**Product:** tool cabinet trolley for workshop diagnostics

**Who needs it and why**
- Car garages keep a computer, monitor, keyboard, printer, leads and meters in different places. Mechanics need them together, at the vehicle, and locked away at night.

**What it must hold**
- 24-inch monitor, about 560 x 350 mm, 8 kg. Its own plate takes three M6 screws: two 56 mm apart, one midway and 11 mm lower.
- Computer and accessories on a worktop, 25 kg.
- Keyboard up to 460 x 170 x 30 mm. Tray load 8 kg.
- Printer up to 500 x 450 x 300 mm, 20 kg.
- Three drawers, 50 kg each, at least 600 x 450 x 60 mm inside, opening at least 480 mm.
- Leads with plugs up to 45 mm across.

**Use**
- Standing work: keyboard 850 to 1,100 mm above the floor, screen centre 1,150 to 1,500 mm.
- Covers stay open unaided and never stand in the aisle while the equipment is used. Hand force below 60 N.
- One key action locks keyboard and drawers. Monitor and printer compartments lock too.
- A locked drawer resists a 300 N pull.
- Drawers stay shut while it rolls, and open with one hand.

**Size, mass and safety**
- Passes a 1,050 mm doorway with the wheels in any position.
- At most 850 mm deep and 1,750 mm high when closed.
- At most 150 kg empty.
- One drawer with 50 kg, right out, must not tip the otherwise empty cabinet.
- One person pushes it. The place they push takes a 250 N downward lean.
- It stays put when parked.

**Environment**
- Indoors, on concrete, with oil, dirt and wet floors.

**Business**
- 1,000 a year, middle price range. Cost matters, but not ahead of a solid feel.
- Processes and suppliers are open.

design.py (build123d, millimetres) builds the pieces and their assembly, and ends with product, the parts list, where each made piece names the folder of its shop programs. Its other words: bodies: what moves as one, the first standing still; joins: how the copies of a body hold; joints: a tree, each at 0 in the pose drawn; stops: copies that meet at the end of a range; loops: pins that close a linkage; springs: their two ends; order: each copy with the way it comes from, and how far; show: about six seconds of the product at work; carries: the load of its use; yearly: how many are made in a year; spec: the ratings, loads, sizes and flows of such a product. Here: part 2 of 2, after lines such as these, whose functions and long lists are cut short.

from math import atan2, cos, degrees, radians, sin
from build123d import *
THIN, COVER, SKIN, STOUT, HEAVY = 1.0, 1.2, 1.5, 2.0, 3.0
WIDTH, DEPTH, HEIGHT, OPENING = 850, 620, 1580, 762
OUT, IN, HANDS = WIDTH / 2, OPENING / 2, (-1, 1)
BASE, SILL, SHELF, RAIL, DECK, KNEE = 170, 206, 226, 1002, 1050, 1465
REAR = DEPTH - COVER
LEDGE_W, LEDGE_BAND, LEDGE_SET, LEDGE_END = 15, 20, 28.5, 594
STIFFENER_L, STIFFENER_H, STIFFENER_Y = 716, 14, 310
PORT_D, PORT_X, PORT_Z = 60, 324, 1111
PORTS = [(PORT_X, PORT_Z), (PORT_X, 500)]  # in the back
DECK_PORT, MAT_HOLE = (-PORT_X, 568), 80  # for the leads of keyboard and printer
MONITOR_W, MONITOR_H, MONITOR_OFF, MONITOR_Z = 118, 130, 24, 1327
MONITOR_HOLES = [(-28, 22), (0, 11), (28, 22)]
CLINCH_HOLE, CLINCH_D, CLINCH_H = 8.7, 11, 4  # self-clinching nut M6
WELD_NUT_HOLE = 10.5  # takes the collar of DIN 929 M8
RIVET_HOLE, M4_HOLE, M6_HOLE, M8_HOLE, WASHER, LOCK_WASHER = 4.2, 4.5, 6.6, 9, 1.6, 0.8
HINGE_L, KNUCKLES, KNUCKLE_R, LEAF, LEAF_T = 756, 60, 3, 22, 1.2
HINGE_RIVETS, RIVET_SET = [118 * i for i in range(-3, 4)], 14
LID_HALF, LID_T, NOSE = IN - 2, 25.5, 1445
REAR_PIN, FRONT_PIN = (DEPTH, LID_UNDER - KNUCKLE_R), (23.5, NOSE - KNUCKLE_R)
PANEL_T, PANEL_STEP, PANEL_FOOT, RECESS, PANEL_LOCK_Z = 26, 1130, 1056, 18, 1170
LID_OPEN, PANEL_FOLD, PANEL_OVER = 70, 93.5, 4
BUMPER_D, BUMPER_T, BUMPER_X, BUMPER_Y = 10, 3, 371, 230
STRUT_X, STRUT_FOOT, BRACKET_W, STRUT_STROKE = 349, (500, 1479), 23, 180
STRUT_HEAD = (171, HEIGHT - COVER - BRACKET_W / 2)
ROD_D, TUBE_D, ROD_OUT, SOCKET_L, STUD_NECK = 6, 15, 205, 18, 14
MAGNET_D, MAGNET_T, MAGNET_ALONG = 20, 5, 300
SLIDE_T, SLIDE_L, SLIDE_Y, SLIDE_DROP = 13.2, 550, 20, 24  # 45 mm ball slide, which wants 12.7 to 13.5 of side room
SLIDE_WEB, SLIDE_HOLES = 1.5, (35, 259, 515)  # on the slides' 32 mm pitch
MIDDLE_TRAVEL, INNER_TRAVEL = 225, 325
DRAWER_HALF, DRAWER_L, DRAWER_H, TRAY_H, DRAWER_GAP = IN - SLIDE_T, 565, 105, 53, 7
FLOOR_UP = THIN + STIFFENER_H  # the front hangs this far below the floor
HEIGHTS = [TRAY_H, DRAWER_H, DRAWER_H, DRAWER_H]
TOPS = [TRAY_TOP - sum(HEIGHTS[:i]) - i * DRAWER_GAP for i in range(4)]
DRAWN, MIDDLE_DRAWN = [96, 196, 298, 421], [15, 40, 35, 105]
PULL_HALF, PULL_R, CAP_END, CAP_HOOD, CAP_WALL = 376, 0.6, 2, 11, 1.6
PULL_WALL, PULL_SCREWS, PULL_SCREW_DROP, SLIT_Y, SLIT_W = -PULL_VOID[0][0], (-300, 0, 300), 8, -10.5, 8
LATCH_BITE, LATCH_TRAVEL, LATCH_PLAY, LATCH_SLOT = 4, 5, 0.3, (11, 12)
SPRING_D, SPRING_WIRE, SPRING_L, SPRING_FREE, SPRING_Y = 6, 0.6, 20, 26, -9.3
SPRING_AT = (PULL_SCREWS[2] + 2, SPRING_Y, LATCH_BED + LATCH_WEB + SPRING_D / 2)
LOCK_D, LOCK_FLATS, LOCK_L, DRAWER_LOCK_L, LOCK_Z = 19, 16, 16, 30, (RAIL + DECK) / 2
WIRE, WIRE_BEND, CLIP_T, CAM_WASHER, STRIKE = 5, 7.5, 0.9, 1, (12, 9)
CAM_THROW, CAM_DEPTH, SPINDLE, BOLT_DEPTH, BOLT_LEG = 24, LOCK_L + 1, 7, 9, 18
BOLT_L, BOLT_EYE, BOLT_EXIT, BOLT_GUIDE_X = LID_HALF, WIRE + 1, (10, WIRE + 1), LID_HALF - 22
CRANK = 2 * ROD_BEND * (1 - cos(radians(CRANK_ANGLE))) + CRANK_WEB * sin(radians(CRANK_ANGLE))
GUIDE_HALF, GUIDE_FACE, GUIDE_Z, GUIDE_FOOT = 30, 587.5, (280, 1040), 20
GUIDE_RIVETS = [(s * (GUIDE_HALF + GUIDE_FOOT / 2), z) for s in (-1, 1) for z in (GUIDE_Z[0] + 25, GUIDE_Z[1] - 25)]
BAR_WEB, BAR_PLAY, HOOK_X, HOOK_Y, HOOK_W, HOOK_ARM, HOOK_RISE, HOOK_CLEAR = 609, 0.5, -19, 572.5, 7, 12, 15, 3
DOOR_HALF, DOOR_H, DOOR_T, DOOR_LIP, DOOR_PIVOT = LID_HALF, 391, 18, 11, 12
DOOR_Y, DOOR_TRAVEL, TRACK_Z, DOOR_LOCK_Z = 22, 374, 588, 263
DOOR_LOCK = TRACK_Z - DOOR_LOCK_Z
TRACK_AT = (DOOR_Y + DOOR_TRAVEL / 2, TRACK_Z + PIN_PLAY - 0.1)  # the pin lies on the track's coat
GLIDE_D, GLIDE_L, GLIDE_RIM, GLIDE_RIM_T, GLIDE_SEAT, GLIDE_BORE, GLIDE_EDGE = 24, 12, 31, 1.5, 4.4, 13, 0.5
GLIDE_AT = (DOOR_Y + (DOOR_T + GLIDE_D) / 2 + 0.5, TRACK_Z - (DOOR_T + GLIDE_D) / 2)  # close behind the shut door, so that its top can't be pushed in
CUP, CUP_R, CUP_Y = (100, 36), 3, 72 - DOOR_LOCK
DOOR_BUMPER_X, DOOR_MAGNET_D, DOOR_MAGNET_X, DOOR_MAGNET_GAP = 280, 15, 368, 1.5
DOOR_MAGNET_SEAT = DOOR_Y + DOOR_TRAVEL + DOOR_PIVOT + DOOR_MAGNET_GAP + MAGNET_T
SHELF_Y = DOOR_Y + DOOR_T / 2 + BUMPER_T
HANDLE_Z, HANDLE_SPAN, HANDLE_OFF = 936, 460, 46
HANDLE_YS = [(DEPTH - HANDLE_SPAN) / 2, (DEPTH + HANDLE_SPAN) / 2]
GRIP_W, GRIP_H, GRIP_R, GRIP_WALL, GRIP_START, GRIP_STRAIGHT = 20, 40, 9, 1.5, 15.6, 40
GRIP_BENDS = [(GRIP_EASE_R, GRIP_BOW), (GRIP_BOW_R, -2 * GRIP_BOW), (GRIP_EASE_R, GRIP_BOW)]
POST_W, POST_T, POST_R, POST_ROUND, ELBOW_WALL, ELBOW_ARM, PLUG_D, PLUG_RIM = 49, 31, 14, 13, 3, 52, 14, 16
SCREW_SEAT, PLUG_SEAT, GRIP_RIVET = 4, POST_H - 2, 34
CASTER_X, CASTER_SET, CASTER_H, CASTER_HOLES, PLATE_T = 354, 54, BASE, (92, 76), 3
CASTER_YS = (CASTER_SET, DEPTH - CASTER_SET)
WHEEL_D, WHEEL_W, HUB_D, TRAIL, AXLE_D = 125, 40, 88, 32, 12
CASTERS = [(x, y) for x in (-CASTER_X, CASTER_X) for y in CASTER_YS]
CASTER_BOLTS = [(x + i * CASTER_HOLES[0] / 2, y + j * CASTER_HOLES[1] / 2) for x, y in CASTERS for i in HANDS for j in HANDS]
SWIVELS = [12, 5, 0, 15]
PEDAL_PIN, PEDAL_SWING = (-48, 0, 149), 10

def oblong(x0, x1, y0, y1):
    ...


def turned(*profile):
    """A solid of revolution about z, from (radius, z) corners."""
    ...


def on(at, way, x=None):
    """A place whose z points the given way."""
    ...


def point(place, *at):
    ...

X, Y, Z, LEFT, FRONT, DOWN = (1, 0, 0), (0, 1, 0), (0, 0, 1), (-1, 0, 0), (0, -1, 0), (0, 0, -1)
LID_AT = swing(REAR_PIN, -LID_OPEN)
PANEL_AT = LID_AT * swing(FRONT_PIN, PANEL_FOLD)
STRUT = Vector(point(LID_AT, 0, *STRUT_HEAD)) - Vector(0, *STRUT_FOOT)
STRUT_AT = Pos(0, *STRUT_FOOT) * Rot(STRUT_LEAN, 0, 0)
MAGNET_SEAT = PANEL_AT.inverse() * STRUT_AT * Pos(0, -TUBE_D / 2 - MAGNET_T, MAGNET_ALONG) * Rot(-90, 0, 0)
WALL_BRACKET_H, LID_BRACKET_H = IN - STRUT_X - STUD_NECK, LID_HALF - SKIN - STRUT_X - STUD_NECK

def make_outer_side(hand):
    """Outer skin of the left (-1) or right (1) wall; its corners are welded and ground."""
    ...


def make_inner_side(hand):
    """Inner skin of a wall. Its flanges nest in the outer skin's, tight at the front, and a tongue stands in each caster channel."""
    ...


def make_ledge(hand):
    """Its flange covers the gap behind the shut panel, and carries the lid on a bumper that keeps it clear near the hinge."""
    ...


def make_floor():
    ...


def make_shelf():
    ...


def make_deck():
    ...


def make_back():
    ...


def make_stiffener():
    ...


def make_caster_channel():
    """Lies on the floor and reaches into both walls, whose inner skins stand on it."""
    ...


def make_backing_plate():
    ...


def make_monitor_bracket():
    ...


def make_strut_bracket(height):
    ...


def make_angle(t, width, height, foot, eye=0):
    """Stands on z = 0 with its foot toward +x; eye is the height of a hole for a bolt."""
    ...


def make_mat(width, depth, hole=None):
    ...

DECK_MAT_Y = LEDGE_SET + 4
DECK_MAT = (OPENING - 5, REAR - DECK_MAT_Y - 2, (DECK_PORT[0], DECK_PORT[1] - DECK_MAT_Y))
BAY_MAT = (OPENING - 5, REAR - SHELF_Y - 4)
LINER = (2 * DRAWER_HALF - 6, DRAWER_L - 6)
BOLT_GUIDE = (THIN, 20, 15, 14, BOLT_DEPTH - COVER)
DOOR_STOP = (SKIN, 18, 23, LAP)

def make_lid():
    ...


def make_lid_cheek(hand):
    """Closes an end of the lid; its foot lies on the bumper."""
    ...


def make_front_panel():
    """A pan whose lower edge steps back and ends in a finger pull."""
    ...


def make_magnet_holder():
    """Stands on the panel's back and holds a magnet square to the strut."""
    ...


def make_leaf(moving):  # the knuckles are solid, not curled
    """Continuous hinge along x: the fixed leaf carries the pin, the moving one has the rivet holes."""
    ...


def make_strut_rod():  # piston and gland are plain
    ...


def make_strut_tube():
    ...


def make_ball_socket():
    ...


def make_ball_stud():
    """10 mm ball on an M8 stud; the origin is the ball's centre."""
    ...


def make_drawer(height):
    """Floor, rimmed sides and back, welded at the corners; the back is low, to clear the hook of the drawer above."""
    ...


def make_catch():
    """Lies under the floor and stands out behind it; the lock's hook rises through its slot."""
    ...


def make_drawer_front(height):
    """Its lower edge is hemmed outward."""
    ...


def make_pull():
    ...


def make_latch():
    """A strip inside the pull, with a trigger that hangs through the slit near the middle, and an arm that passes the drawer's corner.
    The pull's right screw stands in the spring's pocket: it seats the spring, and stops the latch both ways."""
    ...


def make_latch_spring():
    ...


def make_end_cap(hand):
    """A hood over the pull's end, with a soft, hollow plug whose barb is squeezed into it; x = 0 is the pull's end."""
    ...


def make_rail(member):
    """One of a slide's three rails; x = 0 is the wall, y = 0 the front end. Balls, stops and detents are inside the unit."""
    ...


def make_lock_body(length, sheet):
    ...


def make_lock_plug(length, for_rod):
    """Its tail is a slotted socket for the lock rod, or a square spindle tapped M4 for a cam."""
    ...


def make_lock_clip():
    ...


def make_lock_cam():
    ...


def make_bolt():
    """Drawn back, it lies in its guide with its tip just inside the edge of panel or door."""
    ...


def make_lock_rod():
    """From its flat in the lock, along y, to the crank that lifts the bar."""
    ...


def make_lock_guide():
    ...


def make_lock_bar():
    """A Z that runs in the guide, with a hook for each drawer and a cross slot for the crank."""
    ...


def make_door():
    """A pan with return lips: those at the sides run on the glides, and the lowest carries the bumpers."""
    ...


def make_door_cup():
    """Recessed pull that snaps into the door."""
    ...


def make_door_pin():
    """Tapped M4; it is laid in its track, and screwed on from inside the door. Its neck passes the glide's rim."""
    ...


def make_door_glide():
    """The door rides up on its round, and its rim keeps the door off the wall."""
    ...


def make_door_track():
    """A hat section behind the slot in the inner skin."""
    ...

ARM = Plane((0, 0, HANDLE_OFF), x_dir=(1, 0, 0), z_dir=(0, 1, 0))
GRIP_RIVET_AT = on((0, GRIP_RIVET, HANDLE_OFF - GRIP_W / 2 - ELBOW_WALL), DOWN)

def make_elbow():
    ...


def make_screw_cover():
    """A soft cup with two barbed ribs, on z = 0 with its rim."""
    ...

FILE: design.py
def make_handle_bar():
    with BuildPart() as part:
        with BuildLine(Plane.YZ):
            path = PolarLine((GRIP_START, HANDLE_OFF), GRIP_STRAIGHT, 0)
            for radius, angle in GRIP_BENDS:
                bend = JernArc(path @ 1, path % 1, radius, angle)
                path = Line(bend @ 1, bend @ 1 + (bend % 1) * GRIP_STRAIGHT)
        with BuildSketch(ARM.offset(GRIP_START)):
            RectangleRounded(GRIP_H, GRIP_W, GRIP_R)
            offset(amount=-GRIP_WALL, mode=Mode.SUBTRACT)
        sweep()
        with Locations(*[on((0, y, HANDLE_OFF - GRIP_W / 2), DOWN) for y in (GRIP_RIVET, HANDLE_SPAN - GRIP_RIVET)]):
            Hole(RIVET_HOLE / 2, GRIP_WALL + 1)
    return part.part


# ---- Casters, standing on z = 0 under their swivel axis

AXLE = Plane((-TRAIL, 0, WHEEL_D / 2), x_dir=(1, 0, 0), z_dir=(0, -1, 0))


def make_caster_plate():
    under = CASTER_H - PLATE_T
    with BuildPart() as part:
        with BuildSketch(Plane.XY.offset(under)):
            RectangleRounded(115, 100, 10)
            with GridLocations(*CASTER_HOLES, 2, 2):
                Circle(M8_HOLE / 2, mode=Mode.SUBTRACT)
        extrude(amount=PLATE_T)
        add(turned((0, under), (0, 147), (12, 147), (12, 150.9), (8, 150.9), (8, 159.1), (31, 159.1), (34, 163), (32, under)))
    return part.part


def make_caster_fork():
    inside, leg = WHEEL_W / 2 + 3, 3
    with BuildPart() as part:
        with BuildSketch(Plane.XZ):
            with Locations((-TRAIL, WHEEL_D / 2)):
                Circle(14)
            Polygon((-TRAIL + 12, WHEEL_D / 2 - 7), (22, 125), (28, 159), (-34, 159), (-56, 155), (-56, 141), (-38, 116), (-TRAIL - 13, WHEEL_D / 2 + 4))
        extrude(amount=inside + leg, both=True)
        Box(200, 2 * inside, 300, mode=Mode.SUBTRACT)
        add(turned((8.1, 151), (34, 151), (34, 156), (31, 159), (8.1, 159)))
        with BuildSketch(AXLE):
            Circle(AXLE_D / 2)
        extrude(amount=inside, both=True)
        with BuildSketch(AXLE.offset(inside + leg), AXLE.offset(-inside - leg - 5)):
            RegularPolygon(6.5, 6, major_radius=False)
        extrude(amount=5)
        with Locations(PEDAL_PIN):
            Cylinder(2.5, 2 * inside, rotation=(90, 0, 0))
            with GridLocations(0, 2 * (inside + leg), 1, 2):
                Cylinder(4, leg, rotation=(90, 0, 0))
    return part.part


def make_wheel_hub():
    half, r, bore = WHEEL_W / 2, HUB_D / 2, AXLE_D / 2 + 0.05
    side = [(bore, half + 2.9), (13, half + 2.9), (14, half - 1), (20, half - 1), (22, half - 8), (r - 9, half - 8), (r - 7, half), (r, half)]
    with BuildPart() as part:
        add(turned(*side, *[(x, -z) for x, z in side[::-1]]))
        with PolarLocations(r * 2 / 3, 6):
            Box(r / 2, 3, WHEEL_W - 8)
    return part.part


def make_tyre():
    with BuildPart() as part:
        add(turned(*oblong(HUB_D / 2, WHEEL_D / 2, -WHEEL_W / 2, WHEEL_W / 2)))
        fillet(part.edges().filter_by(GeomType.CIRCLE).group_by(SortBy.RADIUS)[-1], 9)
    return part.part


def make_pedal():
    with BuildPart() as part:
        with BuildSketch(Plane.XZ):
            Polygon((-40, 156), (-66, 156), (-100, 128), (-114, 135), (-115, 133), (-100, 120), (-92, 120), (-84, 112), (-70, 138), (-60, 143), (-40, 143))
        extrude(amount=WHEEL_W / 2 + 2.9, both=True)
        with BuildSketch(Plane.XZ):  # the release tab
            Polygon((-70, 152), (-70, 156), (-90, 142), (-90, 135))
        extrude(amount=9, both=True)
        with Locations(PEDAL_PIN):
            Cylinder(2.55, 2 * WHEEL_W, rotation=(90, 0, 0), mode=Mode.SUBTRACT)
    return part.part


# ---- Standard parts

def make_screw(d, length, head, high, domed=False):
    top = [(head / 2, high / 5), (head * 0.42, high * 0.6), (head / 5, high)] if domed else [(head / 2, high)]
    with BuildPart() as part:
        add(turned((0, -length), (d / 2, -length), (d / 2, 0), (head / 2, 0), *top, (0, high)))
        with BuildSketch(Plane.XY.offset(high)):
            RegularPolygon(d * (0.3 if domed else 0.4), 6, major_radius=False)
        extrude(amount=-high / 2, mode=Mode.SUBTRACT)
    return part.part


def make_hexagon(flats, high, bore=0, shank=0):
    """A nut if it has a bore, an M8 bolt if it has a shank."""
    with BuildPart() as part:
        with BuildSketch():
            RegularPolygon(flats / 2, 6, major_radius=False)
        extrude(amount=high)
        if bore:
            Hole(bore / 2, high)
        else:
            Cylinder(4, shank, align=(Align.CENTER, Align.CENTER, Align.MAX))
    return part.part


def make_weld_nut():
    with BuildPart() as part:
        add(make_hexagon(14, 6.5, bore=8))
        add(turned(*oblong(4, WELD_NUT_HOLE / 2 - 0.05, -0.9, 0)))
    return part.part


def make_clinch_nut():
    return turned((3, -0.9), (CLINCH_HOLE / 2, -0.9), (CLINCH_HOLE / 2, 0), (CLINCH_D / 2, 0), (CLINCH_D / 2, CLINCH_H), (3, CLINCH_H))


def make_rivet(grip):
    head = [(2, 0), (3.5, 0), (3, 1.2), (1.8, 2.1), (0, 2.4)]
    return turned(*[(r, -grip - z) for r, z in head[::-1]], *head)


def make_grommet():
    r = PORT_D / 2
    with BuildPart() as part:
        add(turned((0, 1), (0, 2.5), (r, 2.5), (r + 2, 4), (r + 6, 4), (r + 8, 0), (r, 0), (r, -COVER), (r + 1.5, -COVER), (r - 1, -5), (r - 3, -5), (r - 3, 1)))
        with PolarLocations(0, 3):
            Box(PORT_D - 8, 1, 10, mode=Mode.SUBTRACT)
    return part.part


# ---- Places of the copies

DRAWERS_AT = [Pos(0, -drawn, top) for drawn, top in zip(DRAWN, TOPS)]
FLOORS_AT = [at * Pos(0, 0, FLOOR_UP - height) for at, height in zip(DRAWERS_AT, HEIGHTS)]
STIFFENED = [Pos(0, STIFFENER_Y, DECK - SKIN), Pos(0, STIFFENER_Y, SHELF - COVER), LID_AT * Pos(0, STIFFENER_Y, HEIGHT - COVER),
             *[at * Pos(0, DRAWER_L / 2, 0) for at in FLOORS_AT]]
DOOR_AT = Pos(0, DOOR_Y + DOOR_TRAVEL, TRACK_Z + DOOR_T / 2) * Rot(0, 180, 0)
CAM_LOCKS_AT = [PANEL_AT * on((0, 0, PANEL_LOCK_Z), (0, 1, 0), (-1, 0, 0)), DOOR_AT * Pos(0, -DOOR_LOCK, 0)]
DRAWER_LOCK_AT = on((0, 0, LOCK_Z), (0, 1, 0), (0, 0, 1))
HINGES_AT = [Pos(0, *REAR_PIN), LID_AT * Pos(0, *FRONT_PIN) * Rot(0, 180, 0)]
LEAVES_AT = [LID_AT * Pos(0, *REAR_PIN), PANEL_AT * Pos(0, *FRONT_PIN) * Rot(0, 180, 0)]
WALL_BRACKETS_AT = [on((s * IN, *STRUT_FOOT), (-s, 0, 0), (0, 0, 1)) for s in HANDS]
LID_BRACKETS_AT = [LID_AT * on((s * (LID_HALF - SKIN), *STRUT_HEAD), (-s, 0, 0)) for s in HANDS]
STRUTS_AT = [Pos(s * STRUT_X, 0, 0) * STRUT_AT * Rot(0, 0, 90 - 90 * s) for s in HANDS]
SOCKETS_AT = [at * end for at in STRUTS_AT for end in (Pos(), Pos(0, 0, STRUT.length) * Rot(180, 0, 0))]
ELBOWS_AT = [on((-OUT, y, HANDLE_Z), (-1, 0, 0), (0, 0, -s)) for y, s in zip(HANDLE_YS, HANDS)]
BACKINGS_AT = [at * on((0, 0, -SKIN), (0, 0, -1)) for at in ELBOWS_AT + WALL_BRACKETS_AT]
FORKS_AT = [Pos(*at) * Rot(0, 0, angle) for at, angle in zip(CASTERS, SWIVELS)]
MONITOR_AT = on((0, REAR, MONITOR_Z), (0, -1, 0))
DOOR_PINS_AT = [DOOR_AT * on((s * DOOR_HALF, 0, DOOR_T / 2), (s, 0, 0)) for s in HANDS]
GLIDES_AT = [on((s * IN, *GLIDE_AT), (-s, 0, 0)) for s in HANDS]
BOLT_GUIDES_AT = [lock * Rot(0, 0, a) * Pos(BOLT_GUIDE_X + THIN / 2, 0, COVER) * Rot(0, 0, 180) for lock in CAM_LOCKS_AT for a in (0, 180)]
BOLTS_AT = [lock * Rot(0, 0, a) * Pos(0, CAM_THROW, BOLT_DEPTH) * Rot(0, 0, -degrees(atan2(CAM_THROW, BOLT_GUIDE_X))) for lock in CAM_LOCKS_AT for a in (0, 180)]


def rails_at(drawn):
    return [Pos(s * IN, SLIDE_Y - out, top - SLIDE_DROP) * Rot(0, 90 + 90 * s, 0) for out, top in zip(drawn, TOPS) for s in HANDS]


def copies(piece, places):
    return [place * piece for place in places]


if __name__ == "__main__":
    clinch_nut, weld_nut, grommet = make_clinch_nut(), make_weld_nut(), make_grommet()
    bumper, washer = turned(*oblong(0, BUMPER_D / 2, -BUMPER_T, 0)), turned(*oblong(3.2, 6, 0, WASHER))
    assembly = Compound(children=[
        Pos() * make_outer_side(-1),  # Left side-1
        Pos() * make_outer_side(1),  # Right side-1
        Pos() * make_inner_side(-1),  # Left inner side-1
        Pos() * make_inner_side(1),  # Right inner side-1
        Pos() * make_ledge(-1),  # Left ledge-1
        Pos() * make_ledge(1),  # Right ledge-1
        *copies(bumper, [on((s * BUMPER_X, BUMPER_Y, HEIGHT - LEDGE_SET), (0, 0, -1)) for s in HANDS]),  # Bumper
        Pos() * make_floor(),  # Floor-1
        Pos() * make_shelf(),  # Shelf-1
        Pos() * make_deck(),  # Deck-1
        Pos() * make_back(),  # Back-1
        *copies(make_stiffener(), [at * Rot(180, 0, 0) for at in STIFFENED]),  # Stiffener

        *copies(make_backing_plate(), BACKINGS_AT),  # Backing plate
        *copies(make_caster_channel(), [Pos(0, y, BASE + SKIN) for y in CASTER_YS]),  # Caster channel
        *copies(weld_nut, [Pos(x, y, BASE + SKIN + STOUT) for x, y in CASTER_BOLTS]),  # Weld nut
        MONITOR_AT * make_monitor_bracket(),  # Monitor bracket-1
        *copies(clinch_nut, [MONITOR_AT * on((x, y, MONITOR_OFF - SKIN), (0, 0, -1)) for x, y in MONITOR_HOLES]),  # Clinch nut
        *copies(clinch_nut, [at * Pos(0, 0, HEAVY) for at in BACKINGS_AT[:2]]),  # Clinch nut
        *copies(clinch_nut, [at * on((0, 0, -SKIN), DOWN) for at in GLIDES_AT]),  # Clinch nut
        *copies(grommet, [on((x, REAR, z), FRONT) for x, z in PORTS] + [Pos(*DECK_PORT, DECK)]),  # Grommet
        Pos(0, DECK_MAT_Y, DECK) * make_mat(*DECK_MAT),  # Deck mat-1
        Pos(0, SHELF_Y + 2, SHELF) * make_mat(*BAY_MAT),  # Bay mat-1

        LID_AT * make_lid(),  # Lid-1
        LID_AT * make_lid_cheek(-1),  # Left cheek-1
        LID_AT * make_lid_cheek(1),  # Right cheek-1
        PANEL_AT * make_front_panel(),  # Front panel-1
        *copies(make_leaf(False), HINGES_AT),  # Fixed leaf
        *copies(make_leaf(True), LEAVES_AT),  # Moving leaf
        *copies(make_rivet(LEAF_T + COVER), [at * Pos(x, -RIVET_SET, KNUCKLE_R + COVER) for at in LEAVES_AT for x in HINGE_RIVETS]),  # Hinge rivet
        *copies(make_magnet_holder(), [PANEL_AT * Pos(s * STRUT_X, 0, 0) for s in HANDS]),  # Magnet holder
        *copies(turned(*oblong(0, MAGNET_D / 2, 0, MAGNET_T)), [Pos(s * STRUT_X, 0, 0) * PANEL_AT * MAGNET_SEAT for s in HANDS]),  # Magnet
        *copies(make_strut_bracket(WALL_BRACKET_H), WALL_BRACKETS_AT),  # Wall bracket
        *copies(make_strut_bracket(LID_BRACKET_H), LID_BRACKETS_AT),  # Lid bracket
        *copies(weld_nut, [at * Pos(0, 0, WALL_BRACKET_H - STOUT) * Rot(180, 0, 0) for at in WALL_BRACKETS_AT]),  # Weld nut
        *copies(weld_nut, [at * Pos(0, 0, LID_BRACKET_H - STOUT) * Rot(180, 0, 0) for at in LID_BRACKETS_AT]),  # Weld nut
        *copies(make_strut_rod(), STRUTS_AT),  # Strut rod
        *copies(make_strut_tube(), STRUTS_AT),  # Strut tube
        *copies(make_ball_socket(), SOCKETS_AT),  # Ball socket
        *copies(make_ball_stud(), [at * Rot(0, 90, 0) for at in SOCKETS_AT]),  # Ball stud

        DRAWERS_AT[0] * make_drawer(TRAY_H),  # Tray-1
        DRAWERS_AT[0] * make_drawer_front(TRAY_H),  # Tray front-1
        *copies(make_drawer(DRAWER_H), DRAWERS_AT[1:]),  # Drawer
        *copies(make_drawer_front(DRAWER_H), DRAWERS_AT[1:]),  # Drawer front
        *copies(make_catch(), [at * Pos(HOOK_X, HOOK_Y, -STOUT) for at in FLOORS_AT]),  # Catch
        *copies(make_mat(*LINER), [at * Pos(0, 3, THIN) for at in FLOORS_AT]),  # Liner
        *copies(make_pull(), DRAWERS_AT),  # Pull
        *copies(make_screw(4, 16, 7.6, 2.2, True), [at * on((x, THIN, -PULL_SCREW_DROP), Y) for at in DRAWERS_AT for x in PULL_SCREWS]),  # Pull screw
        *copies(make_latch(), DRAWERS_AT),  # Latch
        *copies(make_latch_spring(), [at * on(SPRING_AT, X) for at in DRAWERS_AT]),  # Latch spring
        *copies(make_end_cap(-1), [at * Pos(-PULL_HALF, 0, 0) for at in DRAWERS_AT]),  # Left cap
        *copies(make_end_cap(1), [at * Pos(PULL_HALF, 0, 0) for at in DRAWERS_AT]),  # Right cap
        *copies(make_rail("outer"), rails_at([0] * 4)),  # Outer rail
        *copies(make_rail("middle"), rails_at(MIDDLE_DRAWN)),  # Middle rail
        *copies(make_rail("inner"), rails_at(DRAWN)),  # Inner rail
        *copies(make_rivet(SLIDE_WEB + SKIN), [at * on((SLIDE_WEB, y, 0), (1, 0, 0)) for at in rails_at([0] * 4) for y in SLIDE_HOLES]),  # Wall rivet
        *copies(make_rivet(SLIDE_WEB + THIN), [at * on((SLIDE_T + THIN, y, 0), (1, 0, 0)) for at in rails_at(DRAWN) for y in SLIDE_HOLES]),  # Drawer rivet

        DRAWER_LOCK_AT * make_lock_body(DRAWER_LOCK_L, SKIN),  # Drawer lock body-1
        DRAWER_LOCK_AT * make_lock_plug(DRAWER_LOCK_L, True),  # Drawer lock plug-1
        Pos(0, DRAWER_LOCK_L, LOCK_Z) * make_lock_rod(),  # Lock rod-1
        Pos() * make_lock_bar(),  # Lock bar-1
        Pos() * make_lock_guide(),  # Lock guide-1
        *copies(make_rivet(SKIN + COVER), [on((x, DEPTH, z), (0, 1, 0)) for x, z in GUIDE_RIVETS]),  # Guide rivet
        *copies(make_lock_body(LOCK_L, COVER), CAM_LOCKS_AT),  # Cam lock body
        *copies(make_lock_plug(LOCK_L, False), CAM_LOCKS_AT),  # Cam lock plug
        *copies(make_lock_clip(), [at * Pos(0, 0, COVER) for at in CAM_LOCKS_AT] + [DRAWER_LOCK_AT * Pos(0, 0, SKIN)]),  # Lock clip
        *copies(make_lock_cam(), [at * Pos(0, 0, CAM_DEPTH) for at in CAM_LOCKS_AT]),  # Lock cam
        *copies(turned(*oblong(2.15, 6, 0, CAM_WASHER)), [at * Pos(0, 0, CAM_DEPTH + STOUT) for at in CAM_LOCKS_AT]),  # Cam washer
        *copies(make_screw(4, 8, 7.6, 2.2, True), [at * Pos(0, 0, CAM_DEPTH + STOUT + CAM_WASHER) for at in CAM_LOCKS_AT]),  # Cam screw
        *copies(make_bolt(), BOLTS_AT),  # Lock bolt
        *copies(make_angle(*BOLT_GUIDE), BOLT_GUIDES_AT),  # Bolt guide

        DOOR_AT * make_door(),  # Bay door-1
        *copies(make_door_pin(), DOOR_PINS_AT),  # Door pin
        *copies(make_screw(4, 12, 7.6, 2.2, True), [at * on((0, 0, -COVER), DOWN) for at in DOOR_PINS_AT]),  # Pin screw
        DOOR_AT * Pos(0, CUP_Y) * make_door_cup(),  # Door cup-1
        *copies(bumper, [DOOR_AT * on((s * DOOR_BUMPER_X, DOOR_PIVOT - DOOR_H + DOOR_LIP - BUMPER_D / 2, DOOR_T), DOWN) for s in HANDS]),  # Bumper
        *copies(make_door_track(), [on((s * (IN + SKIN), *TRACK_AT), (s, 0, 0), Z) for s in HANDS]),  # Door track
        *copies(make_door_glide(), GLIDES_AT),  # Door glide
        *copies(washer, [at * Pos(0, 0, GLIDE_SEAT) for at in GLIDES_AT]),  # Glide washer
        *copies(make_screw(6, 12, 10, 6), [at * Pos(0, 0, GLIDE_SEAT + WASHER) for at in GLIDES_AT]),  # Glide screw
        *copies(make_angle(*DOOR_STOP), [on((s * IN, DOOR_MAGNET_SEAT, TRACK_Z), (-s, 0, 0)) for s in HANDS]),  # Door stop
        *copies(turned(*oblong(0, DOOR_MAGNET_D / 2, 0, MAGNET_T)), [on((s * DOOR_MAGNET_X, DOOR_MAGNET_SEAT, TRACK_Z), FRONT) for s in HANDS]),  # Door magnet

        *copies(make_elbow(), ELBOWS_AT),  # Handle elbow
        ELBOWS_AT[0] * make_handle_bar(),  # Handle bar-1
        *copies(make_rivet(ELBOW_WALL + GRIP_WALL), [at * GRIP_RIVET_AT for at in ELBOWS_AT]),  # Handle rivet
        *copies(washer, [at * Pos(0, 0, SCREW_SEAT) for at in ELBOWS_AT]),  # Handle washer
        *copies(make_screw(6, 16, 10, 6), [at * Pos(0, 0, SCREW_SEAT + WASHER) for at in ELBOWS_AT]),  # Handle screw
        *copies(make_screw_cover(), [at * Pos(0, 0, PLUG_SEAT) for at in ELBOWS_AT]),  # Screw cover

        *copies(make_caster_plate(), [Pos(*at) for at in CASTERS]),  # Caster plate
        *copies(make_caster_fork(), FORKS_AT),  # Caster fork
        *copies(make_wheel_hub(), [at * Location(AXLE) for at in FORKS_AT]),  # Wheel hub
        *copies(make_tyre(), [at * Location(AXLE) for at in FORKS_AT]),  # Tyre
        *copies(make_pedal(), FORKS_AT[:2]),  # Brake pedal
        *copies(make_hexagon(13, 5.3, shank=16), [Pos(x, y, CASTER_H - PLATE_T - LOCK_WASHER) * Rot(180, 0, 0) for x, y in CASTER_BOLTS]),  # Caster bolt
        *copies(turned(*oblong(4.2, 7.5, 0, LOCK_WASHER)), [Pos(x, y, CASTER_H - PLATE_T - LOCK_WASHER) for x, y in CASTER_BOLTS]),  # Caster washer
    ])


# ---- How it is joined, moves and goes together

def n(name, *numbers):
    return [f"{name}-{i}" for i in numbers]


def run(name, first, last):
    return n(name, *range(first, last + 1))


def way(place, *direction):
    return tuple(Vector(point(place, *direction)) - place.position)


def put(names, direction=None, travel=30):
    return {"put": names, "from": direction, "travel": travel} if direction else {"put": names}


def made(material, finish, *names):
    return {name: {"folder": name.lower().replace(" ", "_"), "material": material, "finish": finish} for name in names}


def bought(what, material, finish, grams, **more):
    return {"bought": what, "material": material, "finish": finish, "grams": grams, **more}


def thread(male, d, pitch, start, end):
    return [{"male": male, "d": d, "pitch": pitch, "from": [0, 0, start], "to": [0, 0, end]}]


STEEL, BLACK, ZINC = "steel DC01", "#0c0c0d paint", "zinc steel"
POWDERED = ["Left side", "Right side", "Left inner side", "Right inner side", "Left ledge", "Right ledge", "Floor", "Shelf", "Deck", "Back", "Stiffener",
            "Monitor bracket", "Lid", "Left cheek", "Right cheek", "Front panel", "Magnet holder", "Wall bracket", "Lid bracket", "Tray",
            "Tray front", "Drawer", "Drawer front", "Catch", "Bay door", "Door track", "Door stop", "Bolt guide"]
HINGE = "continuous steel hinge 44 x 1.2 x 756, 3 mm pin"
GAS_STRUT = f"gas spring 15/6, 500 long, {STRUT_STROKE} stroke, 150 N, with 10 mm ball joints on M8 studs"
SLIDE = "heavy-gauge three-part ball-bearing drawer slide 45 x 12.7 x 550 of 1.5 mm steel, 75 kg a pair, with end stops and hold-in and hold-out detents"
CAM_LOCK, DRAWER_LOCK = "cam lock 19 x 16, quarter turn, key free at both ends", "cabinet lock cylinder 19 x 30, half turn, keyed, with rod socket"
CASTER = f"swivel plate caster {WHEEL_D} x {WHEEL_W}, {CASTER_H} high, {TRAIL} offset, 200 kg, the left pair with pedal brake"
BOXES, FRONTS = ["Tray-1", *run("Drawer", 1, 3)], ["Tray front-1", *run("Drawer front", 1, 3)]
SIDES, LEDGES, CHEEKS = ["Left side-1", "Right side-1"], ["Left ledge-1", "Right ledge-1"], ["Left cheek-1", "Right cheek-1"]
INNERS = ["Left inner side-1", "Right inner side-1"]
DRAWERS = ["tray", "top drawer", "middle drawer", "bottom drawer"]
BOLTS, UNLATCHED = run("Lock bolt", 1, 4), {f"{name} latch": LATCH_TRAVEL for name in DRAWERS}
LID_DOWN, PANEL_IN = way(LID_AT, *DOWN), way(PANEL_AT, *Y)
DOOR_SHUT = {"door.slide": DOOR_TRAVEL, "door.turn": 90}
SHUT = {name: -drawn + middle for name, drawn, middle in zip(DRAWERS, DRAWN, MIDDLE_DRAWN)} | {f"rail {k + 1}": -MIDDLE_DRAWN[k // 2] for k in range(8)}

pieces = {
    **made(STEEL, BLACK, *POWDERED), **made("mild steel S235", BLACK, "Caster channel", "Backing plate"),
    **made(STEEL, ZINC, "Lock guide", "Lock bar", "Lock cam"), **made("structural steel S355", ZINC, "Lock rod", "Lock bolt"),
    **made("aluminium 6063-T6", "black anodised", "Pull"), **made("aluminium 6063-T6", "aluminium", "Handle bar"),
    **made("TPE", "#48484a plastic", "Left cap", "Right cap"), **made("PA6-GF30", "#2c2c2f plastic", "Handle elbow"),
    **made("PA6-GF30", "black plastic", "Latch"), **made("stainless steel 304", "stainless steel", "Latch spring"),
    **made("acetal (POM)", "black plastic", "Door pin", "Door glide"), **made("foam", "#77787a rubber", "Deck mat"), **made("foam", "black rubber", "Bay mat", "Liner"),
    "Fixed leaf": bought(HINGE, STEEL, BLACK, 230), "Moving leaf": bought(HINGE, STEEL, BLACK, 190),
    "Strut rod": bought(GAS_STRUT, "steel C45", "chrome", 50), "Strut tube": bought(GAS_STRUT, STEEL, BLACK, 110),
    "Ball socket": bought(GAS_STRUT, "PA6-GF30", "black plastic", 4),
    "Ball stud": bought(GAS_STRUT, "steel C45", ZINC, 14, threads=thread(True, 8, 1.25, STUD_NECK, STUD_NECK + 10)),
    "Outer rail": bought(SLIDE, STEEL, ZINC, 370), "Middle rail": bought(SLIDE, STEEL, ZINC, 320), "Inner rail": bought(SLIDE, STEEL, ZINC, 210),
    "Drawer lock body": bought(DRAWER_LOCK, "zinc", "blackened steel", 35), "Drawer lock plug": bought(DRAWER_LOCK, "zinc", "blackened steel", 30),
    "Cam lock body": bought(CAM_LOCK, "zinc", "blackened steel", 22),
    "Cam lock plug": bought(CAM_LOCK, "zinc", "blackened steel", 16, threads=thread(False, 4, 0.7, CAM_DEPTH + STOUT - 0.2, CAM_DEPTH + STOUT - 11)),
    "Lock clip": bought("spring retaining clip for a 19 mm lock", "spring steel", "blackened steel", 3),
    "Caster plate": bought(CASTER, STEEL, ZINC, 350), "Caster fork": bought(CASTER, STEEL, ZINC, 380), "Brake pedal": bought(CASTER, STEEL, ZINC, 120),
    "Wheel hub": bought(CASTER, "PP", "#cfcfcc plastic", 140), "Tyre": bought(CASTER, "TPU", "#3a3a3c rubber", 260),
    "Grommet": bought("slit cable grommet for a 60 mm hole", "rubber EPDM", "#404042 rubber", 15),
    "Door cup": bought("snap-in recessed pull for a 100 x 36 hole", "PP", "black plastic", 12),
    "Screw cover": bought("ribbed blanking plug for a 14 mm hole", "TPE", "#2c2c2f plastic", 1),
    "Weld nut": bought("hexagon weld nut DIN 929 M8", "cold-heading steel C10C", BLACK, 6, threads=thread(False, 8, 1.25, -0.9, 6.5)),
    "Magnet": {"bought": "MAGNET 20x5"}, "Door magnet": {"bought": "MAGNET 15x5"}, "Clinch nut": {"bought": "CLINCH M6"}, "Bumper": {"bought": "FOOT 10x3"},
    "Hinge rivet": {"bought": "RIVET 4x2.4", "finish": "blackened steel"}, "Handle rivet": {"bought": "RIVET 4x4.5", "finish": "blackened steel"},
    "Wall rivet": {"bought": "RIVET 4x3"}, "Drawer rivet": {"bought": "RIVET 4x2.5"}, "Guide rivet": {"bought": "RIVET 4x2.7"},

    # These five and the ball studs have a thread-locking patch, which their names don't say
    "Glide screw": {"bought": "ISO4762 M6x12"}, "Handle screw": {"bought": "ISO4762 M6x16"}, "Pull screw": {"bought": "ISO7380 M4x16"},
    "Pin screw": {"bought": "ISO7380 M4x12"}, "Cam screw": {"bought": "ISO7380 M4x8"},
    "Handle washer": {"bought": "ISO7089 M6"}, "Glide washer": {"bought": "ISO7089 M6"}, "Cam washer": bought("large washer DIN 9021 M4, 12 x 1", STEEL, ZINC, 0.8),
    "Caster bolt": {"bought": "ISO4017 M8x16"}, "Caster washer": bought("serrated lock washer DIN 6798 A, for M8", "spring steel", ZINC, 0.8),
}

bodies = {
    "frame": ["Floor-1"],
    "lid": ["Lid-1", *CHEEKS, "Stiffener-3", "Moving leaf-1", "Fixed leaf-2", *run("Hinge rivet", 1, 7), *run("Lid bracket", 1, 2),
            *run("Weld nut", 19, 20), *n("Ball stud", 2, 4)],
    "panel": ["Front panel-1", "Moving leaf-2", *run("Hinge rivet", 8, 14), *run("Magnet holder", 1, 2), *run("Magnet", 1, 2), "Cam lock body-1", "Lock clip-1",
              *run("Bolt guide", 1, 2)],
    "door": ["Bay door-1", *run("Door pin", 1, 2), *run("Pin screw", 1, 2), *run("Bumper", 3, 4), "Door cup-1", "Cam lock body-2", "Lock clip-2",
             *run("Bolt guide", 3, 4)],
    "lock rod": ["Drawer lock plug-1", "Lock rod-1"],
    "lock bar": ["Lock bar-1"],
}
joins = [
    # Spot welds where sheets lap, made before the outer sides close the walls; MIG stitches for those, and where edges meet
    # The shelf shuts the room beneath it, and is MIG stitched from above, in the grooves along its flanges; the door tracks are stitched along their narrow feet
    *[[part, INNERS[i - 1], "weld"] for i in (1, 2) for part in
      (SIDES[i - 1], LEDGES[i - 1], f"Door track-{i}", f"Door stop-{i}", f"Wall bracket-{i}", f"Backing plate-{2 + i}", "Floor-1", "Shelf-1", "Deck-1", "Back-1")],
    *[[part, "Back-1", "weld"] for part in ("Floor-1", "Shelf-1", "Deck-1", "Monitor bracket-1", "Fixed leaf-1")],
    *[[channel, part, "weld"] for channel in run("Caster channel", 1, 2) for part in ("Floor-1", *INNERS)],
    *[[f"Stiffener-{i}", part, "weld"] for i, part in enumerate(("Deck-1", "Shelf-1", "Lid-1", *BOXES), 1)],
    *[[part, "Lid-1", "weld"] for part in (*CHEEKS, *run("Lid bracket", 1, 2), "Fixed leaf-2")],
    *[[f"Weld nut-{i + 1}", f"Caster channel-{i // 4 % 2 + 1}", "weld"] for i in range(16)],
    *[join for i in (1, 2) for join in (
        [f"Weld nut-{16 + i}", f"Wall bracket-{i}", "weld"], [f"Weld nut-{18 + i}", f"Lid bracket-{i}", "weld"], [f"Lid bracket-{i}", CHEEKS[i - 1], "weld"],
        [f"Backing plate-{i}", "Left side-1", "weld"], [f"Magnet holder-{i}", "Front panel-1", "weld"], [f"Magnet-{i}", f"Magnet holder-{i}", "glue"],
        [f"Door magnet-{i}", f"Door stop-{i}", "glue"], [f"Bumper-{i}", LEDGES[i - 1], "glue"], [f"Bumper-{2 + i}", "Bay door-1", "glue"],
        [f"Bolt guide-{i}", "Front panel-1", "weld"], [f"Bolt guide-{2 + i}", "Bay door-1", "weld"],
        [f"Screw cover-{i}", f"Handle elbow-{i}", "press"], [f"Lock clip-{i}", f"Cam lock body-{i}", "clamp"])],
    # Pressing a clinch nut home makes the sheet flow into a groove in its shank, which isn't drawn
    *[[f"Clinch nut-{i}", sheet, "press"] for i, sheet in enumerate(["Monitor bracket-1"] * 3 + run("Backing plate", 1, 2) + INNERS, 1)],
    *[[f"Grommet-{i}", sheet, "snap"] for i, sheet in enumerate(("Back-1", "Back-1", "Deck-1"), 1)], ["Door cup-1", "Bay door-1", "snap"],
    ["Lock clip-3", "Drawer lock body-1", "clamp"], ["Deck mat-1", "Deck-1", "rests"], ["Bay mat-1", "Shelf-1", "rests"],
]
joints = [
    {"name": "lid", "type": "hinge", "on": "frame", "moves": "lid", "at": (0, *REAR_PIN), "axis": X, "range": [0, LID_OPEN],
     "after": {"panel": PANEL_FOLD}, "holds_by": ["Strut rod-1", "Strut tube-1"]},
    {"name": "panel", "type": "hinge", "on": "lid", "moves": "panel", "at": point(LID_AT, 0, *FRONT_PIN), "axis": LEFT, "range": [0, PANEL_FOLD + PANEL_OVER],
     "holds_by": ["Magnet-1", "Strut tube-1"]},
    # Stowed, the door lies on its glides and the door magnets keep it there; while it swings, the hand holds it
    {"name": "door", "type": "turn-slide", "on": "frame", "moves": "door", "at": (0, DOOR_Y + DOOR_TRAVEL, TRACK_Z), "axis": FRONT, "about": X,
     "range": {"slide": [0, DOOR_TRAVEL], "turn": [0, 90]}, "after": {"door.slide": DOOR_TRAVEL}, "holds_by": ["Bay door-1", "Door glide-1"]},
    {"name": "drawer key", "type": "hinge", "on": "frame", "moves": "lock rod", "at": (0, 0, LOCK_Z), "axis": Y, "range": [0, 180], "after": SHUT,
     "holds_by": ["Drawer lock plug-1", "Drawer lock body-1"]},
    {"name": "lock bar", "type": "slide", "on": "frame", "moves": "lock bar", "at": (HOOK_X, GUIDE_FACE, LOCK_Z), "axis": Z, "range": [0, 2 * CRANK]},
]
loops = [{"between": ["lock bar", "lock rod"], "type": "slot", "along": X, "at": (0, BAR_WEB + STOUT / 2, LOCK_Z - CRANK), "axis": Y}]
stops = [{"joint": "lid", "at": LID_OPEN, "between": ["Left cheek-1", "Bumper-1"]},
         {"joint": "door.slide", "at": 0, "between": ["Door pin-1", INNERS[1]]},
         {"joint": "door.slide", "at": DOOR_TRAVEL, "between": ["Door pin-1", INNERS[1]]},
         {"joint": "door.turn", "at": 90, "between": ["Bumper-3", "Shelf-1"]},
         {"joint": "panel", "at": 0, "between": ["Magnet-1", "Strut tube-1"]}]

for i, (side, at) in enumerate(zip(("left", "right"), STRUTS_AT), 1):
    bodies[f"{side} strut rod"] = [f"Strut rod-{i}", f"Ball socket-{2 * i - 1}"]
    bodies[f"{side} strut tube"] = [f"Strut tube-{i}", f"Ball socket-{2 * i}"]
    joints += [{"name": f"{side} strut foot", "type": "hinge", "on": "frame", "moves": f"{side} strut rod", "at": point(at, 0, 0, 0), "axis": X},
               {"name": f"{side} strut", "type": "slide", "on": f"{side} strut rod", "moves": f"{side} strut tube", "at": point(at, 0, 0, ROD_OUT),
                "axis": way(at, *DOWN), "range": [0, STRUT_STROKE], "holds_by": [f"Strut rod-{i}", f"Strut tube-{i}"]}]
    loops += [{"between": [f"{side} strut tube", "lid"], "at": point(at, 0, 0, STRUT.length), "axis": X}]

for i, (host, at) in enumerate(zip(("panel", "door"), CAM_LOCKS_AT), 1):
    bodies[f"{host} cam"] = [f"{name}-{i}" for name in ("Cam lock plug", "Lock cam", "Cam washer", "Cam screw")]
    joints += [{"name": f"{host} key", "type": "hinge", "on": host, "moves": f"{host} cam", "at": point(at, 0, 0, 0), "axis": way(at, *DOWN), "range": [0, 90],
                "after": DOOR_SHUT if host == "door" else {"panel": PANEL_FOLD, "lid": LID_OPEN}, "holds_by": [f"Cam lock plug-{i}", f"Cam lock body-{i}"]}]
    for k, s in ((2 * i - 2, 1), (2 * i - 1, -1)):
        bodies[BOLTS[k]] = [BOLTS[k]]
        joints += [{"name": BOLTS[k], "type": "hinge", "on": f"{host} cam", "moves": BOLTS[k], "at": point(at, 0, s * CAM_THROW, CAM_DEPTH + STOUT / 2), "axis": way(at, *Z)}]
        loops += [{"between": [BOLTS[k], host], "type": "slot", "along": way(BOLTS_AT[k], *X), "at": point(at, s * BOLT_GUIDE_X, 0, BOLT_DEPTH), "axis": way(at, *Z)}]

springs = []
for i, name in enumerate(DRAWERS):
    rails, inner, latch = (2 * i + 1, 2 * i + 2), DRAWN[i] - MIDDLE_DRAWN[i], f"{name} latch"
    bodies[name] = [BOXES[i], FRONTS[i], f"Stiffener-{i + 4}", *[f"{part}-{i + 1}" for part in ("Catch", "Liner", "Pull", "Left cap", "Right cap")],
                    *n("Inner rail", *rails), *run("Pull screw", 3 * i + 1, 3 * i + 3), *run("Drawer rivet", 6 * i + 1, 6 * i + 6)]
    bodies[latch] = [f"Latch-{i + 1}"]
    joins += [[FRONTS[i], BOXES[i], "weld"], [f"Catch-{i + 1}", BOXES[i], "weld"], [f"Liner-{i + 1}", BOXES[i], "rests"],
              *[[f"{cap}-{i + 1}", f"Pull-{i + 1}", "press"] for cap in ("Left cap", "Right cap")]]
    for k, s in zip(rails, HANDS):
        at = (s * (IN - SLIDE_T / 2), SLIDE_L / 2, TOPS[i] - SLIDE_DROP)
        bodies[f"rail {k}"] = [f"Middle rail-{k}"]
        joints += [{"name": f"rail {k}", "type": "slide", "on": "frame", "moves": f"rail {k}", "at": at, "axis": FRONT,
                    "range": [-MIDDLE_DRAWN[i], MIDDLE_TRAVEL - MIDDLE_DRAWN[i]], "after": {name: INNER_TRAVEL - inner}}]
    joints += [{"name": name, "type": "slide", "on": f"rail {k}", "moves": name, "at": at, "axis": FRONT, "range": [-inner, INNER_TRAVEL - inner],
                "after": {latch: LATCH_TRAVEL}, "holds_by": [f"Latch-{i + 1}", INNERS[1]]}]
    # A finger of the hand that pulls pushes the trigger to the left; as the drawer shuts, the barb's ramp rides over the wall's edge
    seat = DRAWERS_AT[i] * Pos(*SPRING_AT)
    joints += [{"name": latch, "type": "slide", "on": name, "moves": latch, "at": point(seat, 0, 0, 0), "axis": LEFT, "range": [0, LATCH_TRAVEL]}]
    stops += [{"joint": latch, "at": end, "between": [f"Latch-{i + 1}", f"Pull screw-{3 * i + 3}"]} for end in (0, LATCH_TRAVEL)]
    springs += [{"copy": f"Latch spring-{i + 1}", "from": [name, point(seat, 0, 0, 0)], "to": [latch, point(seat, SPRING_L, 0, 0)]}]

for i, at in enumerate(FORKS_AT, 1):
    bodies[f"fork {i}"], bodies[f"wheel {i}"] = [f"Caster fork-{i}"], [f"Wheel hub-{i}", f"Tyre-{i}"]
    joints += [{"name": f"swivel {i}", "type": "hinge", "on": "frame", "moves": f"fork {i}", "at": point(at, 0, 0, CASTER_H - 10), "axis": Z},
               {"name": f"wheel {i}", "type": "hinge", "on": f"fork {i}", "moves": f"wheel {i}", "at": point(at, *AXLE.origin), "axis": way(at, *Y)}]
    if i <= 2:
        bodies[f"pedal {i}"] = [f"Brake pedal-{i}"]
        # The pedal's stops and over-centre spring are inside the caster and aren't drawn
        joints += [{"name": f"brake {i}", "type": "hinge", "on": f"fork {i}", "moves": f"pedal {i}", "at": point(at, *PEDAL_PIN), "axis": way(at, *FRONT),
                    "range": [0, PEDAL_SWING], "holds_by": [f"Brake pedal-{i}", f"Caster fork-{i}"]}]


def group(name, *steps):
    return {"group": name, "steps": list(steps)}


def swivelling(i):
    return [f"{name}-{i}" for name in ("Caster fork", "Wheel hub", "Tyre")] + [f"Brake pedal-{i}"] * (i <= 2)


def cam_lock_steps(i):
    at, bolts = CAM_LOCKS_AT[i - 1], (2 * i - 2, 2 * i - 1)
    return [put([f"Cam lock body-{i}", f"Cam lock plug-{i}"], way(at, *DOWN)), put([f"Lock clip-{i}"], way(at, *Y), 24),
            *[{"put": [BOLTS[k]], "path": [way(BOLTS_AT[k], -28, 0, 0), way(at, 0, 0, 40)]} for k in bolts],
            *[put([f"{name}-{i}"], way(at, *Z)) for name in ("Lock cam", "Cam washer", "Cam screw")]]


order = [
    # Welding
    *[step for i, inward, outward in ((1, X, LEFT), (2, LEFT, X)) for step in (
        group(f"wall bracket {i}", put([f"Wall bracket-{i}"]), put([f"Weld nut-{16 + i}"], outward)),
        group(f"lid bracket {i}", put([f"Lid bracket-{i}"]), put([f"Weld nut-{18 + i}"], outward)),
        group(f"cheek {i}", put([CHEEKS[i - 1]]), put([f"@lid bracket {i}"], inward)),
        group(f"inner side {i}", put([INNERS[i - 1]]), put([f"Clinch nut-{5 + i}"], outward), put([f"Backing plate-{2 + i}", f"Door track-{i}"], outward),
              put([LEDGES[i - 1], f"Door stop-{i}"], inward), put([f"@wall bracket {i}"], inward)),
        group(f"backing {i}", put([f"Backing plate-{i}"]), put([f"Clinch nut-{3 + i}"], X)),
        group(f"channel {i}", put([f"Caster channel-{i}"]), put(run("Weld nut", 4 * i - 3, 4 * i) + run("Weld nut", 4 * i + 5, 4 * i + 8), Z)))],
    group("left side", put(["Left side-1"]), put(["@backing 1"], X), put(["@backing 2"], X)),
    group("monitor bracket", put(["Monitor bracket-1"]), put(run("Clinch nut", 1, 3), Y)),
    group("back", put(["Back-1"]), put(["@monitor bracket"], FRONT), put(["Fixed leaf-1", "Moving leaf-1"], Z)),
    group("deck", put(["Deck-1"]), put(["Stiffener-1"], DOWN)),
    group("shelf", put(["Shelf-1"]), put(["Stiffener-2"], DOWN, 60)),
    put(["Floor-1"]), put(["@channel 1"], LEFT, 850), put(["@channel 2"], Z), put(["@inner side 1"], Z, 60), put(["@inner side 2"], Z, 60),
    put(["@shelf"], Y, 650), put(["@deck"], FRONT, 650), put(["@back"], Y, 60), put(["@left side"], LEFT, 60), put(["Right side-1"], X, 60),
    *[group(f"{name} shell", put([BOXES[i]]), put([f"Stiffener-{i + 4}", f"Catch-{i + 1}"], DOWN), put([FRONTS[i]], FRONT)) for i, name in enumerate(DRAWERS)],
    group("lid", put(["Lid-1"]), put(["Stiffener-3"], LID_DOWN), put(["@cheek 1"], LEFT), put(["@cheek 2"], X), put(["Fixed leaf-2", "Moving leaf-2"], LID_DOWN)),
    group("panel shell", put(["Front panel-1"]), put(run("Magnet holder", 1, 2) + run("Bolt guide", 1, 2), PANEL_IN)),
    group("door shell", put(["Bay door-1"]), put(run("Bolt guide", 3, 4), DOWN)),
    # After powder coating: casters, handle and grommets
    *[put([f"Caster plate-{i}", *swivelling(i)], DOWN) for i in range(1, 5)],
    put(run("Caster washer", 1, 16), DOWN, 5),
    *[put(run("Caster bolt", 4 * i - 1, 4 * i), DOWN, 18) for i in range(1, 5)],
    *[put(run("Caster bolt", 4 * i - 3, 4 * i - 2), DOWN, 18) | {"aside": {copy: (130, 0, -20) for copy in swivelling(i)}} for i in range(1, 5)],
    group("handle", put(["Handle bar-1"]), *[put([f"Handle elbow-{i}"], way(at, *FRONT), 50) for i, at in enumerate(ELBOWS_AT, 1)],
          put(run("Handle rivet", 1, 2), X)),
    put(["@handle"], LEFT), *[put(run(name, 1, 2), LEFT, 80) for name in ("Handle washer", "Handle screw", "Screw cover")],
    put(run("Grommet", 1, 2), FRONT), put(["Grommet-3"], Z),
    # Central lock
    group("lock bar", put(["Lock guide-1"]), put(["Lock rod-1"], Y, 600), put(["Lock bar-1"], Y, 60)),
    {"put": ["@lock bar"], "path": [(0, 0, -46), (0, -700, 0)]}, put(run("Guide rivet", 1, 4), Y),
    put(["Drawer lock body-1", "Drawer lock plug-1"], FRONT, 50), {"put": ["Lock clip-3"], "path": [(30, 0, 0), (0, 45, 0), (0, 0, -60)]},
    # Bay door
    *[put([f"{name}-{i}"], inward) for i, inward in ((1, X), (2, LEFT)) for name in ("Door glide", "Glide washer", "Glide screw")],
    put(run("Door magnet", 1, 2), FRONT), put(["Bay mat-1"], Z), put(["Door pin-1"], LEFT), put(["Door pin-2"], X),
    group("door", put(["@door shell"]), put(["Door cup-1"], Z), put(run("Bumper", 3, 4), DOWN), *cam_lock_steps(2)),
    put(["@door"], FRONT, 450), put(["Pin screw-1"], LEFT), put(["Pin screw-2"], X),
    put(n("Outer rail", 1, 3, 5, 7), X), put(n("Outer rail", 2, 4, 6, 8), LEFT),
    *[put(n("Wall rivet", *[k + 1 for k in range(24) if k // 3 % 2 == side]), inward) for side, inward in enumerate((X, LEFT))],
    put(run("Middle rail", 1, 8), FRONT, 600),
    *[step for i, name in enumerate(DRAWERS) for step in (
        group(f"latch {i + 1}", put([f"Latch-{i + 1}"]), put([f"Latch spring-{i + 1}"], Z)),
        group(name, put([f"@{name} shell"]), put([f"Inner rail-{2 * i + 1}"], LEFT), put([f"Inner rail-{2 * i + 2}"], X),
              put(run("Drawer rivet", 6 * i + 1, 6 * i + 3), X), put(run("Drawer rivet", 6 * i + 4, 6 * i + 6), LEFT),
              put([f"Pull-{i + 1}"], FRONT), put([f"@latch {i + 1}"], X, 350), put(run("Pull screw", 3 * i + 1, 3 * i + 3), Y),
              put([f"Left cap-{i + 1}"], LEFT), put([f"Right cap-{i + 1}"], X), put([f"Liner-{i + 1}"], Z, 110)),
        put([f"@{name}"], FRONT, 600))],
    # Lid, panel and struts
    put(["Deck mat-1", *run("Bumper", 1, 2)], Z),
    put(["@lid"], way(LID_AT, *Z)), put(run("Hinge rivet", 1, 7), LID_DOWN, 10),
    *[{"put": [f"Strut rod-{i}", f"Strut tube-{i}", *run("Ball socket", 2 * i - 1, 2 * i), *run("Ball stud", 2 * i - 1, 2 * i)],
       "path": [(-s * 50, 0, 0), (0, -600, 0)]} for i, s in enumerate(HANDS, 1)],
    group("panel", put(["@panel shell"]), put(run("Magnet", 1, 2), way(PANEL_AT * MAGNET_SEAT, *Z)), *cam_lock_steps(1)),
    put(["@panel"], way(PANEL_AT, *FRONT), 300), put(run("Hinge rivet", 8, 14), way(PANEL_AT, *Z), 10),
]

product = {
    "name": "Mobile diagnostic workstation", "yearly": 1000,
    "pieces": pieces, "bodies": bodies, "joins": joins, "joints": joints, "stops": stops, "loops": loops, "springs": springs, "order": order,
    # Each drawer has its own latch, and loaded ones are pulled out one at a time: 60 kg fully out tips with 209 N m, and the empty cabinet stands with 258
    "carries": [{"on": [box], "newtons": 590} for box in BOXES[1:]] + [{"on": ["Tray-1"], "newtons": 100}] +
               [{"on": ["Deck-1"], "newtons": 300}, {"on": ["Shelf-1"], "newtons": 250}, {"on": ["Monitor bracket-1"], "newtons": 100}],
    "spec": {"grams": 118000,
             "loads": [{"on": "Handle bar-1", "newtons": 300, "way": DOWN}]},
    "show": [{"move": UNLATCHED, "seconds": 0.2},
             {"move": SHUT, "seconds": 1},
             {"move": dict.fromkeys(UNLATCHED, 0) | {"drawer key": 180, "panel": PANEL_FOLD, "door.slide": DOOR_TRAVEL}, "seconds": 0.8},
             {"move": {"lid": LID_OPEN, "door.turn": 90}, "seconds": 1},
             {"move": {"panel key": 90, "door key": 90, "brake 1": PEDAL_SWING, "brake 2": PEDAL_SWING}, "seconds": 0.5},
             {"move": {"panel key": 0, "door key": 0, "drawer key": 0}, "seconds": 0.5},
             {"move": {"lid": 0, "door.turn": 0}, "seconds": 1},
             {"move": UNLATCHED | {"panel": 0, "door.slide": 0}, "seconds": 0.7},
             {"move": dict.fromkeys(SHUT, 0), "seconds": 1},
             {"move": dict.fromkeys(UNLATCHED, 0), "seconds": 0.2}],
}
